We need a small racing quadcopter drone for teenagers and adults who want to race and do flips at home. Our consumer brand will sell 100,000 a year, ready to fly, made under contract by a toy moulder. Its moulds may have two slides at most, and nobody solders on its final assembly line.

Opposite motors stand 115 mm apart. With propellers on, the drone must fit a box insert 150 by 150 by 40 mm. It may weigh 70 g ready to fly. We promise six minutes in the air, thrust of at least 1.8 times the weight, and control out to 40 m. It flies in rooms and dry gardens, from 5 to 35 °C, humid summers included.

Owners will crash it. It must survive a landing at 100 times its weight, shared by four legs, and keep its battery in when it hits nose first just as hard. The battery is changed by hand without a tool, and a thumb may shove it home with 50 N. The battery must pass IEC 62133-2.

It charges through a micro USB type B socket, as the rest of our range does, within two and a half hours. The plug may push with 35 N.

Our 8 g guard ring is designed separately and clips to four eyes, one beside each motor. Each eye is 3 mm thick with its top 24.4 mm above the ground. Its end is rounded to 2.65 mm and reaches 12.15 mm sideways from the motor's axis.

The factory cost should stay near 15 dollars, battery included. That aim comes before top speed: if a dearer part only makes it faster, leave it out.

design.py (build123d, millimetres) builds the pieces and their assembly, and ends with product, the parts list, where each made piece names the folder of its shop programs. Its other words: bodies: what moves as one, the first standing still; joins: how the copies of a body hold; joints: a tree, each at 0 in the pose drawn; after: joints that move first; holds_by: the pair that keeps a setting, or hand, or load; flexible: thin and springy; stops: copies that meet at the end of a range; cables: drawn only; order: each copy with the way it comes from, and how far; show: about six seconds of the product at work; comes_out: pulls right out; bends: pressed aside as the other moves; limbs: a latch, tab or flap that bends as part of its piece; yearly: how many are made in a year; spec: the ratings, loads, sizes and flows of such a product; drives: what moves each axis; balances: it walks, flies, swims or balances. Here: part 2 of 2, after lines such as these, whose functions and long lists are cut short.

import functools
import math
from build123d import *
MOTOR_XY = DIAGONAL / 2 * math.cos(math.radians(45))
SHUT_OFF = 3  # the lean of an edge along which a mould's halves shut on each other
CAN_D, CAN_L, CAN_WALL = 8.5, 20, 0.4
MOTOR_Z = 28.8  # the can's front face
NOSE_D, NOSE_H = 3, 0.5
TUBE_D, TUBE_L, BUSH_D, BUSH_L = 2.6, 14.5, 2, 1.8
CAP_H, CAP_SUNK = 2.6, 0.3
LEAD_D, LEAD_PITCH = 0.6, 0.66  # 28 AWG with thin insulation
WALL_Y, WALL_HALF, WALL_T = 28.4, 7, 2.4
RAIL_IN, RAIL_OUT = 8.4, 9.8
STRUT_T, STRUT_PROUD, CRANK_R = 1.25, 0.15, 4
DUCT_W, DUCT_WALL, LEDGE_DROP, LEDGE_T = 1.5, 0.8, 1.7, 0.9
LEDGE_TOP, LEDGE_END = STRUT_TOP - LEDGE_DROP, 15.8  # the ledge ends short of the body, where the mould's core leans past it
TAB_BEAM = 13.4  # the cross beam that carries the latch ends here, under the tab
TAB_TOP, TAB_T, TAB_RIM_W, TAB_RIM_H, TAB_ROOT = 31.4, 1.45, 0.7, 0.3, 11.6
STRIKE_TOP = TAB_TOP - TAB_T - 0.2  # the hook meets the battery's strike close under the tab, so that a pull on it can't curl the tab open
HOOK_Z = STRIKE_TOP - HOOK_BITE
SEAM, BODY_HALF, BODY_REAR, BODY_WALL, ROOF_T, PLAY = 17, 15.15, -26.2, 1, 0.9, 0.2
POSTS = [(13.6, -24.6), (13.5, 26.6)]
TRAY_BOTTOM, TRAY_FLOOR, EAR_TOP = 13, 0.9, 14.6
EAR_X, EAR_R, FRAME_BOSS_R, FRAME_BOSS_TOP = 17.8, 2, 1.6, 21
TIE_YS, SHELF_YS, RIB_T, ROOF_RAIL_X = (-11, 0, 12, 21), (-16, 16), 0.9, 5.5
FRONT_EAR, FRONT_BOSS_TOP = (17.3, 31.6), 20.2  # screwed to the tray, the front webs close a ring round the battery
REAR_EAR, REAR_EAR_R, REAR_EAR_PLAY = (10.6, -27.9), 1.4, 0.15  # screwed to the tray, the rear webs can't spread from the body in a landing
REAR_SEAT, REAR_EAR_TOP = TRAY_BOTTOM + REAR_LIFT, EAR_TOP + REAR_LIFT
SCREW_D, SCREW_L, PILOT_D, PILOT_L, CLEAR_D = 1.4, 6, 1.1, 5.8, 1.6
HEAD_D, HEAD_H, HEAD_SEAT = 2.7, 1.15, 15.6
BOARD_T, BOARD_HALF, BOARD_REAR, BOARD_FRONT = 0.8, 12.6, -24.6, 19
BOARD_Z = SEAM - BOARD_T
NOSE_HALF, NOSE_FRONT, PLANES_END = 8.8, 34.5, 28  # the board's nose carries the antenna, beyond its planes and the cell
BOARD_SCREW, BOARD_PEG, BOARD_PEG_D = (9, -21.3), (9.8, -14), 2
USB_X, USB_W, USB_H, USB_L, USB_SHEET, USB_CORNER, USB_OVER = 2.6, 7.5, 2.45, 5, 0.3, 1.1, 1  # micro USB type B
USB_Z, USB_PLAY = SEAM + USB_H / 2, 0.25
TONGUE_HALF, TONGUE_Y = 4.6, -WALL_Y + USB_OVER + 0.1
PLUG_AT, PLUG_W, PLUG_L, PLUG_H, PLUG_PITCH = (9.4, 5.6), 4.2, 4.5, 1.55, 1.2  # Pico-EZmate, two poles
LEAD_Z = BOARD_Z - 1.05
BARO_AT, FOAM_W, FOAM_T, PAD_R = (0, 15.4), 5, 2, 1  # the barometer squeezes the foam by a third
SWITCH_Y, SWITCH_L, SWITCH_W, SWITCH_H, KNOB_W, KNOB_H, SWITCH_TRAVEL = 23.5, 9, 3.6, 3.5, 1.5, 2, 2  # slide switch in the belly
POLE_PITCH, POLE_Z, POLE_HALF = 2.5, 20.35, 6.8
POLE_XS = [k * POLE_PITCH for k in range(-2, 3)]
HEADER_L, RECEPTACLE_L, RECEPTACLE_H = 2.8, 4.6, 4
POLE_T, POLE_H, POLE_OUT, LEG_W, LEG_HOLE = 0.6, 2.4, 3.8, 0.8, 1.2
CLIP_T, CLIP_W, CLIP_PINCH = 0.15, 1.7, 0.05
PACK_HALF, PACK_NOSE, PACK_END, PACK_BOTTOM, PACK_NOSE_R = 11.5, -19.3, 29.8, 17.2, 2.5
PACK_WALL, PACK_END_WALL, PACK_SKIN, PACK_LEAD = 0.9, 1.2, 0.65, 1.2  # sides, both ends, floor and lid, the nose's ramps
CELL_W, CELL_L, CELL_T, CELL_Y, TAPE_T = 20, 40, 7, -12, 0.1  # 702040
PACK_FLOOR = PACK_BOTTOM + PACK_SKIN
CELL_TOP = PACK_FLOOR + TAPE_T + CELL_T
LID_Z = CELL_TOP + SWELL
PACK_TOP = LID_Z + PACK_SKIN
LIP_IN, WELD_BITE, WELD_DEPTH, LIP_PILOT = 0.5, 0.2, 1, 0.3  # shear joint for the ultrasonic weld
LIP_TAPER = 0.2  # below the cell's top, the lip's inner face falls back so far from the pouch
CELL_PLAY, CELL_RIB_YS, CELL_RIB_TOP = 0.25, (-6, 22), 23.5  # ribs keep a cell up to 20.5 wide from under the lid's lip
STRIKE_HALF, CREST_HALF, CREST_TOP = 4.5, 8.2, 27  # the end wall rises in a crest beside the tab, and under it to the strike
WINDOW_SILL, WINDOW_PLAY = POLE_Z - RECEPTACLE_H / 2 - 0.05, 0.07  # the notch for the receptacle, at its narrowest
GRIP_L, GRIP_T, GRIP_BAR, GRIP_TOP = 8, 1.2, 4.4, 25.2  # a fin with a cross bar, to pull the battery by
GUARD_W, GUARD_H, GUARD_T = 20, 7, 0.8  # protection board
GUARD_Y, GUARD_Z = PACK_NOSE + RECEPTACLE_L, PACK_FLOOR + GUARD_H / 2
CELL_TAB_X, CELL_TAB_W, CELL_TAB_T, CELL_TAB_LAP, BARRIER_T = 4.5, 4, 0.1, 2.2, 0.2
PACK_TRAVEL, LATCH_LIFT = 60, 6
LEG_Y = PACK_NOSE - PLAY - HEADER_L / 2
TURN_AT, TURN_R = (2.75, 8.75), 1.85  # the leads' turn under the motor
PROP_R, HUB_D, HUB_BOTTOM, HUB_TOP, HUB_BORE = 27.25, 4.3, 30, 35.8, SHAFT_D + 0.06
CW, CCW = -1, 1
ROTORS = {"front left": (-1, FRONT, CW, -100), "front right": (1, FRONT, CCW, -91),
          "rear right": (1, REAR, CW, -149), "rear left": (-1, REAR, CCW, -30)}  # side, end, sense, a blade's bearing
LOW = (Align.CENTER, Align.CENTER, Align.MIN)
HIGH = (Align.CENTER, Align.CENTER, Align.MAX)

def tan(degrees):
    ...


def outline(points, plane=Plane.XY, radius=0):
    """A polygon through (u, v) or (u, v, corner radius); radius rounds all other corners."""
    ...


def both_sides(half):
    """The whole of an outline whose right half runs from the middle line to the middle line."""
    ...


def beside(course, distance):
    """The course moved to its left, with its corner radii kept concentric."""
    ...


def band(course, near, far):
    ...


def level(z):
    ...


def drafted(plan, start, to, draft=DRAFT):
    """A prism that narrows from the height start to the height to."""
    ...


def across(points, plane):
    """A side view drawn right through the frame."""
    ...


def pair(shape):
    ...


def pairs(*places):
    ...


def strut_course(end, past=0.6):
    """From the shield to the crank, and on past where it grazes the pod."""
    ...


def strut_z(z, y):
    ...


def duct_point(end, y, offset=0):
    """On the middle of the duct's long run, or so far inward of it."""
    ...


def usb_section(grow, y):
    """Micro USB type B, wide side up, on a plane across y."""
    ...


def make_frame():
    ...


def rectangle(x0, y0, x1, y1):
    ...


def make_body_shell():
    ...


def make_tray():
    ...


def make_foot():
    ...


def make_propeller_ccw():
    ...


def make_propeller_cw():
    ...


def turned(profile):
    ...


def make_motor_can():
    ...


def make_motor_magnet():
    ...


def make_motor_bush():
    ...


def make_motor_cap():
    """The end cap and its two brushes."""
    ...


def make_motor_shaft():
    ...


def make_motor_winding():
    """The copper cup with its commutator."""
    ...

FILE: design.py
# ======== Electrics

BOARD_SIDE = [(BOARD_HALF - 2.2, BOARD_REAR), (BOARD_HALF - 1.6, BOARD_REAR + 2.2), (BOARD_HALF, BOARD_REAR + 3.8), (BOARD_HALF, BOARD_FRONT),
              (NOSE_HALF, BOARD_FRONT + 2), (NOSE_HALF, NOSE_FRONT)]
BOARD = [(USB_X - TONGUE_HALF, BOARD_REAR), (USB_X - TONGUE_HALF, TONGUE_Y), (USB_X + TONGUE_HALF, TONGUE_Y), (USB_X + TONGUE_HALF, BOARD_REAR),
         *BOARD_SIDE, *[(-x, y) for x, y in BOARD_SIDE[::-1]]]
BOARD_R = 0.6


def make_flight_board():
    with BuildPart() as board:
        with BuildSketch():
            add(outline(BOARD, radius=BOARD_R))
            with Locations(*pairs(BOARD_SCREW)):
                Circle(CLEAR_D / 2, mode=Mode.SUBTRACT)
            with Locations(*pairs(BOARD_PEG)):
                Circle(BOARD_PEG_D / 2 + 0.05, mode=Mode.SUBTRACT)
            with Locations(*[(x, LEG_Y) for x in POLE_XS]):
                Circle(LEG_HOLE / 2, mode=Mode.SUBTRACT)
        extrude(amount=BOARD_T)
    return board.part


def make_usb_socket():
    """Micro USB type B receptacle: the steel shell."""
    with BuildPart() as socket:
        extrude(usb_section(0, -WALL_Y + 0.1), -USB_L)
        extrude(usb_section(-USB_SHEET, -WALL_Y + 0.1), -USB_L, mode=Mode.SUBTRACT)
    return socket.part


def make_usb_insert():
    with BuildPart() as insert:
        extrude(usb_section(-USB_SHEET, -WALL_Y + 0.1 + USB_L), 1.4)
        with Locations((USB_X, -WALL_Y + 2.4, USB_Z + 0.35)):
            Box(5, 3, 0.6)
    return insert.part


def make_motor_socket():
    """Hangs under z = 0; the leads leave towards +x."""
    with BuildPart() as socket:
        Box(PLUG_L, PLUG_W, PLUG_H - 0.15, align=HIGH)
        add(plug_body(-0.01), mode=Mode.SUBTRACT)
    return socket.part


def make_motor_plug():
    return plug_body(0)


def plug_body(grow):
    with BuildPart() as plug:
        with BuildSketch(level(-PLUG_H)):
            with Locations((0.3, 0)):
                Rectangle(PLUG_L - 0.6, PLUG_W - 1.2 + 2 * grow)
            with Locations((-0.6, 0.3)):
                Rectangle(1, PLUG_W - 1.2)  # key
        extrude(amount=PLUG_H - 0.3)
    return plug.part


def make_power_switch():
    """Hangs under z = 0."""
    with BuildPart() as switch:
        Box(SWITCH_L, SWITCH_W, SWITCH_H, align=HIGH)
        with Locations((0, 0, -SWITCH_H)):
            Box(KNOB_W + SWITCH_TRAVEL, KNOB_W + 0.1, 1, align=LOW, mode=Mode.SUBTRACT)
    return switch.part


def make_power_switch_knob():
    with BuildPart() as knob:
        with Locations((0, 0, 1 - SWITCH_H)):
            Box(KNOB_W, KNOB_W, KNOB_H + 1, align=HIGH)
    return knob.part


def make_header_blade():
    """One pole of the header: a flat blade with a pointed tip, and a leg at y = LEG_Y through the board.."""
    rear, tip, low, high = LEG_Y - LEG_W / 2, PACK_NOSE - PLAY + POLE_OUT, POLE_Z - POLE_H / 2, POLE_Z + POLE_H / 2
    side = [(rear, BOARD_Z - 1), (rear + LEG_W, BOARD_Z - 1), (rear + LEG_W, low), (tip, low), (tip, high), (rear, high)]
    with BuildPart() as pole:
        extrude(outline(side, Plane.YZ), POLE_T / 2, both=True)
        chamfer(pole.faces().sort_by(Axis.Y)[-1].edges(), 0.22)
    return pole.part


def make_battery_header():
    """The housing of the right-angle header."""
    with BuildPart() as header:
        with Locations((0, LEG_Y, SEAM)):
            Box(2 * POLE_HALF, HEADER_L, POLE_Z + RECEPTACLE_H / 2 - SEAM, align=LOW)
        with Locations(*[(x, 0) for x in POLE_XS]):
            add(make_header_blade(), mode=Mode.SUBTRACT)
    return header.part


def make_battery_receptacle():
    """The housing, with a funnel and a room for a clip at each pole."""
    slit, room = POLE_T / 2 + 0.15, CLIP_W / 2
    way = [(0, PACK_NOSE), (slit + 0.4, PACK_NOSE), (slit, PACK_NOSE + 0.5), (slit, PACK_NOSE + 0.8), (room, PACK_NOSE + 0.8), (room, GUARD_Y), (0, GUARD_Y)]
    with BuildPart() as receptacle:
        with Locations((0, PACK_NOSE + RECEPTACLE_L / 2, POLE_Z)):
            Box(2 * POLE_HALF, RECEPTACLE_L, RECEPTACLE_H)
        for x in POLE_XS:
            extrude(Pos(x, 0) * outline(both_sides(way), level(POLE_Z)), POLE_H / 2 + 0.35, both=True, mode=Mode.SUBTRACT)
    return receptacle.part


def make_receptacle_clip():
    """Two leaves that pinch a blade."""
    back, waist = CLIP_W / 2 - CLIP_T, POLE_T / 2 - CLIP_PINCH
    leaf = [(waist + 0.3, PACK_NOSE + 1), (waist, PACK_NOSE + 1.6), (waist, PACK_NOSE + 1.9), (back, GUARD_Y - 0.9), (back, GUARD_Y - CLIP_T)]
    with BuildPart() as clip:
        extrude(outline(band(leaf + [(-x, y) for x, y in leaf[::-1]], -CLIP_T, 0), level(POLE_Z)), POLE_H / 2 - 0.2, both=True)
    return clip.part


def make_barometer_foam():
    with BuildPart() as foam:
        with BuildSketch():
            RectangleRounded(FOAM_W, FOAM_W, PAD_R)
        extrude(amount=FOAM_T)
    return foam.part


def make_screw():
    with BuildPart() as screw:
        add(turned([(0, -SCREW_L), (0.15, -SCREW_L), (SCREW_D / 2, 1.1 - SCREW_L), (SCREW_D / 2, 0), (HEAD_D / 2, 0), (HEAD_D / 2, HEAD_H, 0.5), (0, HEAD_H)]))
        with Locations((0, 0, HEAD_H)):
            Box(1.5, 0.35, 1.2, mode=Mode.SUBTRACT)
            Box(0.35, 1.5, 1.2, mode=Mode.SUBTRACT)
    return screw.part



def pack_plan():
    return [(-PACK_HALF, PACK_NOSE, PACK_NOSE_R), (PACK_HALF, PACK_NOSE, PACK_NOSE_R), (PACK_HALF, PACK_END, 1.2), (-PACK_HALF, PACK_END, 1.2)]


def pack_mouth(grow=0):
    """The case's inside at its rim."""
    x, nose, end = PACK_HALF - PACK_WALL + grow, PACK_NOSE + PACK_END_WALL - grow, PACK_END - PACK_END_WALL + grow
    nose_r, end_r = PACK_NOSE_R - PACK_WALL + grow, max(0.4 + grow, 0.1)
    return [(-x, nose, nose_r), (x, nose, nose_r), (x, end, end_r), (-x, end, end_r)]


def pack_window():
    """The notch in the nose wall that holds the receptacle; its edges lean out toward the rim."""
    half = POLE_HALF + WINDOW_PLAY + (LID_Z - WINDOW_SILL) * tan(SHUT_OFF)
    return drafted(rectangle(-half, PACK_NOSE - 1, half, PACK_NOSE + PACK_END_WALL + 0.7), LID_Z, WINDOW_SILL, SHUT_OFF)


@functools.cache
def case_room():
    with BuildPart() as room:
        add(drafted(pack_mouth(), LID_Z, PACK_FLOOR))
        for y in (GUARD_Y - PACK_WALL, GUARD_Y + GUARD_T):  # the protection board slides down between these ribs
            add(pair(drafted(rectangle(GUARD_W / 2 - 0.8, y, PACK_HALF, y + PACK_WALL), PACK_BOTTOM, LID_Z - WELD_DEPTH - LIP_PILOT - 0.2)), mode=Mode.SUBTRACT)
        crest = CELL_W / 2 + CELL_PLAY
        lead_in = across([(crest, CELL_RIB_TOP - 1), (PACK_HALF - PACK_WALL, CELL_RIB_TOP), (crest, CELL_RIB_TOP)], Plane.XZ)
        for y in CELL_RIB_YS:
            add(pair(drafted(rectangle(crest, y - RIB_T, PACK_HALF, y + RIB_T), PACK_BOTTOM, CELL_RIB_TOP) - lead_in), mode=Mode.SUBTRACT)
        add(pack_window())
    return room.part


def strike():
    """The end wall above the rim. It takes the latch's hook, and keeps the battery from going in upside down."""
    inner = PACK_END - PACK_END_WALL
    face = [(0, LID_Z), (CREST_HALF, LID_Z), (CREST_HALF - 0.05, CREST_TOP, 0.3), (STRIKE_HALF + 1, CREST_TOP), (STRIKE_HALF, STRIKE_TOP, 0.6), (0, STRIKE_TOP)]
    side = [(inner, LID_Z), (PACK_END, LID_Z), (PACK_END, STRIKE_TOP), (inner + 0.7, STRIKE_TOP), (inner + 0.04, STRIKE_TOP - 0.45)]
    return across(both_sides(face), Plane.XZ) & across(side, Plane.YZ)


@functools.cache
def make_battery_case():
    tip = PACK_END + GRIP_L
    with BuildPart() as case:
        add(drafted(pack_plan(), LID_Z, PACK_BOTTOM))
        ramp = [(PACK_NOSE, PACK_BOTTOM), (PACK_NOSE + PACK_LEAD, PACK_BOTTOM), (PACK_NOSE, PACK_BOTTOM + PACK_LEAD / 2)]
        add(across(ramp, Plane.YZ), mode=Mode.SUBTRACT)
        grip = [(0, PACK_END - 0.5), (GRIP_T / 2, PACK_END - 0.5), (GRIP_T / 2, tip - GRIP_T), (GRIP_BAR / 2, tip - GRIP_T), (GRIP_BAR / 2, tip, 0.3), (0, tip)]
        add([drafted(both_sides(grip), GRIP_TOP, PACK_BOTTOM + 0.8), strike()])
        add(case_room(), mode=Mode.SUBTRACT)
    return case.part


def lip_inside(grow=0):
    """The lip runs round the nose and along both sides, and is open at the end, where the cell's tail lies close to the wall."""
    left, right = pack_mouth(grow - LIP_IN)[:2]
    return [left, right, (right[0], PACK_END + 1), (left[0], PACK_END + 1)]


def make_battery_lid():
    """As moulded: the lip's pilot finds the case's mouth, and the land above it is WELD_BITE too large and melts as the horn drives it down to the rim."""
    crest = rectangle(-CREST_HALF - 0.1, PACK_END - PACK_END_WALL - 0.05, CREST_HALF + 0.1, PACK_END + 1)
    with BuildPart() as lip:
        extrude(outline(pack_mouth(WELD_BITE), level(LID_Z)), WELD_DEPTH, dir=(0, 0, -1))
        chamfer(lip.edges().group_by(Axis.Z)[0], WELD_BITE)
        extrude(outline(pack_mouth(-0.05), level(LID_Z)), WELD_DEPTH + LIP_PILOT, dir=(0, 0, -1))
        extrude(outline(lip_inside(), level(LID_Z)), 2, dir=(0, 0, -1), mode=Mode.SUBTRACT)
        tip = LID_Z - WELD_DEPTH - LIP_PILOT
        add(drafted(lip_inside(LIP_TAPER), tip, CELL_TOP, math.degrees(math.atan2(LIP_TAPER, CELL_TOP - tip))), mode=Mode.SUBTRACT)
    with BuildPart() as lid:
        extrude(outline(pack_plan(), level(LID_Z)), PACK_SKIN)
        chamfer(lid.edges().group_by(Axis.Z)[-1], 0.2)
        add(across([(PACK_NOSE, PACK_TOP), (PACK_NOSE, PACK_TOP - 0.35), (PACK_NOSE + PACK_LEAD, PACK_TOP)], Plane.YZ), mode=Mode.SUBTRACT)
        add(lip.part)
        shutter = rectangle(-POLE_HALF - 0.2, PACK_NOSE + PACK_END_WALL - 0.3, POLE_HALF + 0.2, PACK_NOSE + PACK_END_WALL + LIP_IN)
        add(drafted(shutter, LID_Z, POLE_Z + RECEPTACLE_H / 2 + 0.1))  # shuts the notch over the receptacle
        extrude(outline(crest, level(LID_Z)), 2, both=True, mode=Mode.SUBTRACT)
    return lid.part


def make_cell():
    with BuildPart() as cell:
        Box(CELL_W, CELL_L, CELL_T, align=(Align.CENTER, Align.MIN, Align.MIN))
        fillet(cell.edges().filter_by(Axis.Y), 1)
    return cell.part


def make_cell_tab():
    """Leaves the pouch flat, and is folded over the protection board's edge onto its land."""
    course = [(CELL_Y, CELL_TOP - CELL_TAB_T), (GUARD_Y, CELL_TOP - CELL_TAB_T), (GUARD_Y, CELL_TOP - CELL_TAB_T - CELL_TAB_LAP)]
    with BuildPart() as strip:
        extrude(outline(band(course, -CELL_TAB_T, 0), Plane.YZ), CELL_TAB_W / 2, both=True)
    return strip.part


def make_cell_barrier():
    """Keeps the protection board's parts off the pouch."""
    with BuildPart() as barrier:
        with BuildSketch():
            RectangleRounded(CELL_W - 2, CELL_T - 1, PAD_R)
        extrude(amount=BARRIER_T)
    return barrier.part


def make_cell_tape():
    with BuildPart() as tape:
        with BuildSketch():
            RectangleRounded(CELL_W - 5, CELL_L - 8, PAD_R)
        extrude(amount=TAPE_T)
    return tape.part


def make_protection_board():
    with BuildPart() as board:
        with BuildSketch():
            RectangleRounded(GUARD_W, GUARD_H, BOARD_R)
        extrude(amount=GUARD_T)
    return board.part


# ======== Assembly

def motor_at(name, z=0, turn=0):
    side, end = ROTORS[name][:2]
    return Location((side * MOTOR_XY, end * MOTOR_XY, z), (0, 0, turn))


def plug_at(name):
    side, end = ROTORS[name][:2]
    return Location((side * PLUG_AT[0], end * PLUG_AT[1], BOARD_Z), (0, 0, 90 - 90 * side))


def eased(course, radius):
    """Points along a course whose corners are rounded, each with its direction."""
    with BuildLine() as line:
        FilletPolyline(*course, radius=radius)
    wire = line.wire()
    places = [k / 60 for k in range(61)]
    if (wire @ 0 - Vector(course[0])).length > 0.01:
        return [(wire @ (1 - t), -(wire % (1 - t))) for t in places]
    return [(wire @ t, wire % t) for t in places]


def motor_lead(name, lane):
    """From the motor's cap round inside the foot, up behind its key, along the duct and down to the plug.."""
    side, end = ROTORS[name][:2]
    x, shift, (reach, low) = MOTOR_XY + lane * LEAD_PITCH / 2, -lane * LEAD_PITCH / 2, TURN_AT
    turn = [(Vector(x, MOTOR_XY - reach + TURN_R * math.cos(a), low - TURN_R * math.sin(a)), Vector(0, -math.sin(a), -math.cos(a)))
            for a in (k * math.pi / 4 for k in range(4))]
    root, knee, crank, _ = beside(strut_course(end), STRUT_T + DUCT_W / 2 + shift)
    z = LEDGE_TOP - LEDGE_T - 0.8
    rise, plug_y = MOTOR_XY - reach - TURN_R, PLUG_AT[1] - lane * PLUG_PITCH / 2
    along = lambda a, b, u: (u, a[1] + (b[1] - a[1]) * (u - a[0]) / (b[0] - a[0]))
    course = [(x, rise, low), (x, rise, strut_z(z, rise)), (*duct_point(end, 33, shift), strut_z(z, 33)),
              (*crank[:2], z), (*along(knee, crank, 19.6), z - 0.6), (*along(root, knee, 15.8), LEAD_Z),
              (13, plug_y, LEAD_Z), (PLUG_AT[0] + PLUG_L / 2, plug_y, LEAD_Z)]
    start = (Vector(x, MOTOR_XY - reach + TURN_R, MOTOR_Z - CAN_L + CAP_SUNK), Vector(0, 0, -1))
    return [["frame", *([side * v.X, end * v.Y, v.Z] for v in point)] for point in (start, *turn[1:], *eased(course, 3.3 * LEAD_D))]


if __name__ == "__main__":
    can, magnet, bush, cap = make_motor_can(), make_motor_magnet(), make_motor_bush(), make_motor_cap()
    shaft, winding, cw, ccw = make_motor_shaft(), make_motor_winding(), make_propeller_cw(), make_propeller_ccw()
    socket, plug, pole, clip = make_motor_socket(), make_motor_plug(), make_header_blade(), make_receptacle_clip()
    screw, cell_tab = make_screw(), make_cell_tab()
    seats = [*[(*post, HEAD_SEAT) for post in POSTS], (EAR_X, 0, TRAY_BOTTOM), (*FRONT_EAR, TRAY_BOTTOM), (*BOARD_SCREW, BOARD_Z), (*REAR_EAR, REAR_SEAT)]
    assembly = Compound(children=[
        Location() * make_frame(),  # Frame-1
        Location() * make_body_shell(),  # Body shell-1
        Location() * make_tray(),  # Tray-1
        *[motor_at(name, MOTOR_Z) * can for name in ROTORS],  # Motor can
        *[motor_at(name, MOTOR_Z) * magnet for name in ROTORS],  # Motor magnet
        *[motor_at(name, MOTOR_Z + z) * bush for name in ROTORS for z in (NOSE_H - BUSH_L, -TUBE_L)],  # Motor bush
        *[motor_at(name, MOTOR_Z) * cap for name in ROTORS],  # Motor cap
        *[motor_at(name, MOTOR_Z) * shaft for name in ROTORS],  # Motor shaft
        *[motor_at(name, MOTOR_Z) * winding for name in ROTORS],  # Motor winding
        *[motor_at(name, 0, bearing) * cw for name, (_, _, sense, bearing) in ROTORS.items() if sense == CW],  # Propeller CW
        *[motor_at(name, 0, bearing) * ccw for name, (_, _, sense, bearing) in ROTORS.items() if sense == CCW],  # Propeller CCW
        *[motor_at(name, 0, 90 - 90 * end) * make_foot() for name, (_, end, _, _) in ROTORS.items()],  # Foot
        Location((0, 0, BOARD_Z)) * make_flight_board(),  # Flight board-1
        Location() * make_usb_socket(),  # USB socket-1
        Location() * make_usb_insert(),  # USB insert-1
        *[plug_at(name) * socket for name in ROTORS],  # Motor socket
        *[plug_at(name) * plug for name in ROTORS],  # Motor plug
        Location((0, SWITCH_Y, BOARD_Z)) * make_power_switch(),  # Power switch-1
        Location((SWITCH_TRAVEL / 2, SWITCH_Y, BOARD_Z)) * make_power_switch_knob(),  # Power switch knob-1
        Location() * make_battery_header(),  # Battery header-1
        *[Location((x, 0, 0)) * pole for x in POLE_XS],  # Header blade
        Location((*BARO_AT, TRAY_BOTTOM + TRAY_FLOOR)) * make_barometer_foam(),  # Barometer foam-1
        *[Location(place, (180, 0, 0)) * screw for place in pairs(*seats)],  # Screw
        Location() * make_battery_case(),  # Battery case-1
        Location() * make_battery_lid(),  # Battery lid-1
        Location((0, CELL_Y + CELL_L / 2, PACK_FLOOR)) * make_cell_tape(),  # Cell tape-1
        Location((0, CELL_Y, PACK_FLOOR + TAPE_T)) * make_cell(),  # Cell-1
        *[Location(place) * cell_tab for place in pairs((CELL_TAB_X, 0, 0))],  # Cell tab
        Location((0, CELL_Y, CELL_TOP - CELL_T / 2), (90, 0, 0)) * make_cell_barrier(),  # Cell barrier-1
        Location((0, GUARD_Y, GUARD_Z), (-90, 0, 0)) * make_protection_board(),  # Protection board-1
        Location() * make_battery_receptacle(),  # Battery receptacle-1
        *[Location((x, 0, 0)) * clip for x in POLE_XS],  # Receptacle clip
    ])

BLACK, YELLOW = "#34353a plastic", "#f6ec3c plastic"
MOTOR = "coreless motor 8.5 x 20, shaft 1, 3.7 V, 2.5 A, 46000 rpm without load"
USB = "micro USB type B socket, 5 V 1.8 A"
CELL = "lithium polymer pouch cell 702040, 3.7 V, 500 mAh, 25C, with solder tabs"
SWITCH = "slide switch DPDT, surface mount, 9 x 3.6, 2 mm travel, break before make, 6 V 0.3 A"
HEADER = "blade battery connector, right-angle board header, 5 poles at 2.5 pitch, 7 A a pole, gold on nickel"
RECEPTACLE = "blade battery connector, surface-mount receptacle, 5 poles at 2.5 pitch, 7 A a pole, gold on nickel"
NUMBERED = list(enumerate(ROTORS, 1))
HEADER_PARTS = ["Battery header-1", *(f"Header blade-{k}" for k, _ in enumerate(POLE_XS, 1))]
RECEPTACLE_PARTS = ["Battery receptacle-1", *(f"Receptacle clip-{k}" for k, _ in enumerate(POLE_XS, 1))]
CELL_PARTS = ["Cell-1", "Cell tab-1", "Cell tab-2"]
PROPELLERS = ["Propeller CW-1", "Propeller CCW-1", "Propeller CW-2", "Propeller CCW-2"]
LEAD_COLOURS = {CW: ("red plastic", "blue plastic"), CCW: ("white plastic", "black plastic")}
UP, DOWN = [0, 0, 1], [0, 0, -1]


def motor_parts(k):
    return [*(f"Motor {part}-{k}" for part in ("can", "magnet", "cap", "shaft", "winding")), f"Motor bush-{2 * k - 1}", f"Motor bush-{2 * k}"]


product = {
    "name": "Racing quadcopter 115",
    "yearly": 100000,
    "pieces": {
        "Frame": {"folder": "frame", "material": "PA6", "finish": BLACK},
        "Body shell": {"folder": "body_shell", "material": "PA6", "finish": BLACK},
        "Tray": {"folder": "tray", "material": "PA6", "finish": BLACK},
        "Propeller CW": {"folder": "propeller_cw", "material": "PP", "finish": YELLOW},
        "Propeller CCW": {"folder": "propeller_ccw", "material": "PP", "finish": YELLOW},
        "Foot": {"folder": "foot", "material": "TPE", "finish": YELLOW},
        "Flight board": {"folder": "flight_board", "material": "FR4", "finish": "black plastic"},
        "Barometer foam": {"folder": "barometer_foam", "material": "foam", "finish": "dark grey foam"},
        "Battery case": {"folder": "battery_case", "material": "PA6-GF30", "finish": YELLOW},
        "Battery lid": {"folder": "battery_lid", "material": "PA6-GF30", "finish": YELLOW},
        "Cell tape": {"folder": "cell_tape", "material": "PET", "finish": "white plastic"},
        "Cell barrier": {"folder": "cell_barrier", "material": "PET", "finish": "white plastic"},

        "Protection board": {"folder": "protection_board", "material": "FR4", "finish": "green plastic"},
        "Cell": {"bought": CELL, "material": "cell in aluminium foil", "finish": "aluminium", "grams": 12},
        "Cell tab": {"bought": CELL, "material": "nickel", "finish": "nickel", "grams": 0.02, "flexible": True},
        "Battery header": {"bought": HEADER, "material": "PA6-GF30", "finish": "black plastic", "grams": 0.25},
        "Header blade": {"bought": HEADER, "material": "brass", "finish": "gold", "grams": 0.08},
        "Battery receptacle": {"bought": RECEPTACLE, "material": "PA6-GF30", "finish": "black plastic", "grams": 0.2},
        "Receptacle clip": {"bought": RECEPTACLE, "material": "phosphor bronze", "finish": "gold", "grams": 0.025, "flexible": True},
        "Power switch": {"bought": SWITCH, "material": "steel, nickel plated", "finish": "nickel", "grams": 0.25},
        "Power switch knob": {"bought": SWITCH, "material": "PA6", "finish": "black plastic", "grams": 0.02},
        "Motor can": {"bought": MOTOR, "material": "steel, nickel plated", "finish": "nickel", "grams": 1.9},
        "Motor magnet": {"bought": MOTOR, "material": "neodymium magnet", "finish": "steel", "grams": 2.5},
        "Motor bush": {"bought": MOTOR, "material": "sintered bronze", "finish": "bronze", "grams": 0.03},
        "Motor cap": {"bought": MOTOR, "material": "PA6", "finish": "black plastic", "grams": 0.1},
        "Motor shaft": {"bought": MOTOR, "material": "stainless steel", "finish": "steel", "grams": 0.15},
        "Motor winding": {"bought": MOTOR, "material": "copper", "finish": "copper", "grams": 0.6},
        "USB socket": {"bought": USB, "material": "stainless steel", "finish": "nickel", "grams": 0.2},
        "USB insert": {"bought": USB, "material": "PA6", "finish": "black plastic", "grams": 0.03},
        "Motor socket": {"bought": "Pico-EZmate board socket, 2 poles, keyed, 2.5 A", "material": "PA6", "finish": "black plastic", "grams": 0.03},
        "Motor plug": {"bought": "Pico-EZmate plug, 2 poles, keyed, 2.5 A", "material": "PA6", "finish": "white plastic", "grams": 0.03},
        "Screw": {"bought": f"TAPPING {SCREW_D}x{SCREW_L}"},
    },
    "bodies": {
        "frame": ["Frame-1"],
        **{f"{name} rotor": [f"Motor shaft-{k}", f"Motor winding-{k}", PROPELLERS[k - 1]] for k, name in NUMBERED},
        "battery": ["Battery case-1", "Battery lid-1", "Cell tape-1", "Cell barrier-1", "Protection board-1", *CELL_PARTS, *RECEPTACLE_PARTS],
        "knob": ["Power switch knob-1"],
    },
    "joins": [
        # Cans, feet and hubs are held by crush ribs and flats, drawn uncrushed.
        *[[f"Motor can-{k}", "Frame-1", "press"] for k, _ in NUMBERED],
        *[[f"Foot-{k}", seat, "press"] for k, _ in NUMBERED for seat in (f"Motor can-{k}", "Frame-1")],
        *[[PROPELLERS[k - 1], f"Motor shaft-{k}", "press"] for k, _ in NUMBERED],
        *[[f"Motor socket-{k}", "Flight board-1", "solder"] for k, _ in NUMBERED],
        *[[f"Motor plug-{k}", f"Motor socket-{k}", "press"] for k, _ in NUMBERED],  # it latches by the maker's own detent
        *[[copy, "Flight board-1", "solder"] for copy in ("USB socket-1", "Power switch-1", *HEADER_PARTS[1:])],
        *[[copy, "Protection board-1", "solder"] for copy in (*CELL_PARTS[1:], *RECEPTACLE_PARTS[1:])],
        ["Barometer foam-1", "Tray-1", "glue"],  # self-adhesive, as are the barrier and the tape
        ["Cell barrier-1", "Cell-1", "glue"],
        ["Cell tape-1", "Battery case-1", "glue"],
        ["Cell-1", "Cell tape-1", "glue"],
        ["Battery lid-1", "Battery case-1", "weld"],  # ultrasonic
    ],
    "joints": [
        *[{"name": name, "type": "hinge", "on": "frame", "moves": f"{name} rotor", "at": list(motor_at(name, MOTOR_Z).position), "axis": [0, 0, 1]}
          for name in ROTORS],
        {"name": "battery", "type": "slide", "on": "frame", "moves": "battery", "at": [0, 0, GUARD_Z], "axis": [0, 1, 0], "range": [0, PACK_TRAVEL],
         "after": {"latch": LATCH_LIFT}, "comes_out": True, "holds_by": ["Frame-1", "Battery case-1"]},
        {"name": "power", "type": "slide", "on": "frame", "moves": "knob", "at": [0, SWITCH_Y, BOARD_Z - SWITCH_H], "axis": [1, 0, 0],
         "range": [-SWITCH_TRAVEL, 0], "holds_by": ["Power switch-1", "Power switch knob-1"]},  # drawn on; it has its own detent
    ],
    "limbs": [{"name": "latch", "of": "Frame-1", "box": [[-RAIL_IN + 0.5, TAB_BEAM + 0.1, HOOK_Z - 0.2], [RAIL_IN - 0.5, 34, 33]],
               "at": [0, TAB_BEAM + 0.1, TAB_TOP - TAB_T / 2], "axis": [1, 0, 0], "range": [0, LATCH_LIFT]}],
    # The battery is drawn at its stop; HOOK_PLAY further out, against the hook, each clip still lies 1.4 behind its blade's tip.
    "stops": [{"joint": "battery", "at": 0, "between": ["Battery case-1", "Body shell-1"]}],
    "bends": [list(copies) for copies in zip(RECEPTACLE_PARTS[1:], HEADER_PARTS[1:])],
    # With this propeller a motor hovers at 16000 rpm and 0.85 mN m; at 2.5 A it turns 24000 rpm and lifts 32 g.
    "drives": [{"joint": name, "by": [f"Motor can-{k}", f"Motor shaft-{k}"], "rated": 0.0011, "peak": 0.0018, "speed": 24000 * 6} for k, name in NUMBERED],
    "balances": True,
    # Rails: VBAT, 3.7 V and 10 A, from the cell (12.5 A) through its tabs, the protection board, two blades a pole (14 A) and a 2 milliohm shunt;
    #   3.0 V and 60 mA from the regulator, for controller, motion sensor, barometer, radio and lamps; VBUS, 5 V and 0.4 A, from the USB socket.
    # Switch: on, it feeds the regulator from VBAT; off, from VBUS, so that the cell is left alone with its charger, and without USB all is dead.
    #   Left on, the controller puts radio and sensors to sleep when the cell is down to 3.3 V.
    # Charger: 0.3 A, ending at 30 mA or after 10 h, with a lamp. The controller senses VBUS and then locks the motors; switched on, it also sleeps.
    # Thermistor: in the pack, on the middle blade. The charger works only from 0 to 45 C, and the controller lands at 60 C.
    # Motors: each runs from VBAT through its own MOSFET, socket and plug, on two 28 AWG leads, and would stall at 5.2 A. Their pulses are staggered,
    #   so the shunt shows each one's current: the controller holds it to 2.5 A, also in a punch, and cuts a motor that stays blocked for 0.2 s.
    # USB: both data lines pass a TVS array under the socket's pins before they reach the controller.
    # The sensors sit on the flight board. There are no brakes, encoders or fans; switched off, resistors hold the four gates low.
    "cables": [
        *[{"d": LEAD_D, "finish": colour, "through": motor_lead(name, lane)}
          for name, (side, end, sense, _) in ROTORS.items() for lane, colour in zip((side * end, -side * end), LEAD_COLOURS[sense])],
    ],
    "order": [
        # The frame lies on its back.
        {"put": ["Frame-1"]},
        {"put": ["Body shell-1"], "from": DOWN, "travel": 25},
        {"group": "board", "steps": [
            {"put": ["Flight board-1"]},
            {"put": [f"Motor socket-{k}" for k, _ in NUMBERED], "from": DOWN, "travel": 5},
            {"put": ["Power switch-1", "Power switch knob-1"], "from": DOWN, "travel": 8},
            {"put": ["USB socket-1", "USB insert-1"], "from": UP, "travel": 5},
            {"put": HEADER_PARTS, "from": UP, "travel": 8}]},
        {"put": ["@board"], "path": [[0, 2.4, 0], [0, 0, -35]]},
        {"put": ["Screw-9", "Screw-10"], "from": DOWN, "travel": 45},
        # Each foot goes onto its motor on the bench, with the leads in view behind its key, which then clocks the two in the pod.
        # The leads come on the motor with their plug; they are pressed into the open duct and plugged in at once.
        *[step for k, name in NUMBERED for step in (
            {"group": f"{name} motor", "steps": [{"put": motor_parts(k)}, {"put": [f"Foot-{k}"], "from": DOWN, "travel": 8}]},
            {"put": [f"@{name} motor"], "from": DOWN, "travel": 40},
            {"put": [f"Motor plug-{k}"], "from": DOWN, "travel": 42})],
        {"group": "tray", "steps": [{"put": ["Tray-1"]}, {"put": ["Barometer foam-1"], "from": UP, "travel": 8}]},
        {"put": ["@tray"], "from": DOWN, "travel": 55},
        {"put": [f"Screw-{k}" for k in (*range(1, 9), 11, 12)], "from": DOWN, "travel": 68},
        {"put": PROPELLERS, "from": UP, "travel": 8},
        # The tabs are soldered to the board's outer face in the open; then cell and board go into the case as one.
        {"group": "guard", "steps": [{"put": ["Protection board-1"]}, {"put": RECEPTACLE_PARTS, "from": [0, -1, 0], "travel": 6}]},
        {"group": "cell", "steps": [
            {"put": CELL_PARTS},
            {"put": ["Cell barrier-1"], "path": [[0, -1, 0], [0, 0, -10]]},
            {"put": ["@guard"], "from": DOWN, "travel": 10}]},
        {"group": "battery", "steps": [
            {"put": ["Battery case-1"]},
            *[{"put": [copy], "from": UP, "travel": 15} for copy in ("Cell tape-1", "@cell", "Battery lid-1")]]},
        {"put": ["@battery"], "from": [0, 1, 0], "travel": PACK_TRAVEL + 5},
    ],
    "show": [
        {"move": {"power": -SWITCH_TRAVEL}, "seconds": 0.2},
        {"move": {"latch": LATCH_LIFT}, "seconds": 0.3},
        {"move": {"battery": 35}, "seconds": 0.8},
        {"move": {"battery": 0}, "seconds": 0.8},
        {"move": {"latch": 0}, "seconds": 0.3},
        {"move": {"power": 0}, "seconds": 0.2},
        {"move": {name: sense * 360 for name, (_, _, sense, _) in ROTORS.items()}, "seconds": 1.3},
        {"move": {name: sense * 2520 for name, (_, _, sense, _) in ROTORS.items()}, "seconds": 3, "steady": True},
    ],
    "spec": {"grams": 60,
             "size": [None, None, HUB_TOP], "volts": 3.7, "watts": 15, "run_hours": 0.1,
             "loads": [{"on": "Foot-1", "newtons": 15, "way": UP},  # its share of a crash landing at 100 times the weight
                       {"on": "USB socket-1", "newtons": 35, "way": [0, 1, 0]},  # the most that a micro USB plug takes to go in
                       {"on": "Battery case-1", "newtons": 16, "way": [0, 1, 0], "at": [0, PACK_END, GUARD_Z]},  # thrown against the hook in the same crash, nose first
                       {"on": "Battery case-1", "newtons": 50, "way": [0, -1, 0], "at": [0, PACK_END, GUARD_Z]}]},  # a thumb drives the battery home
}
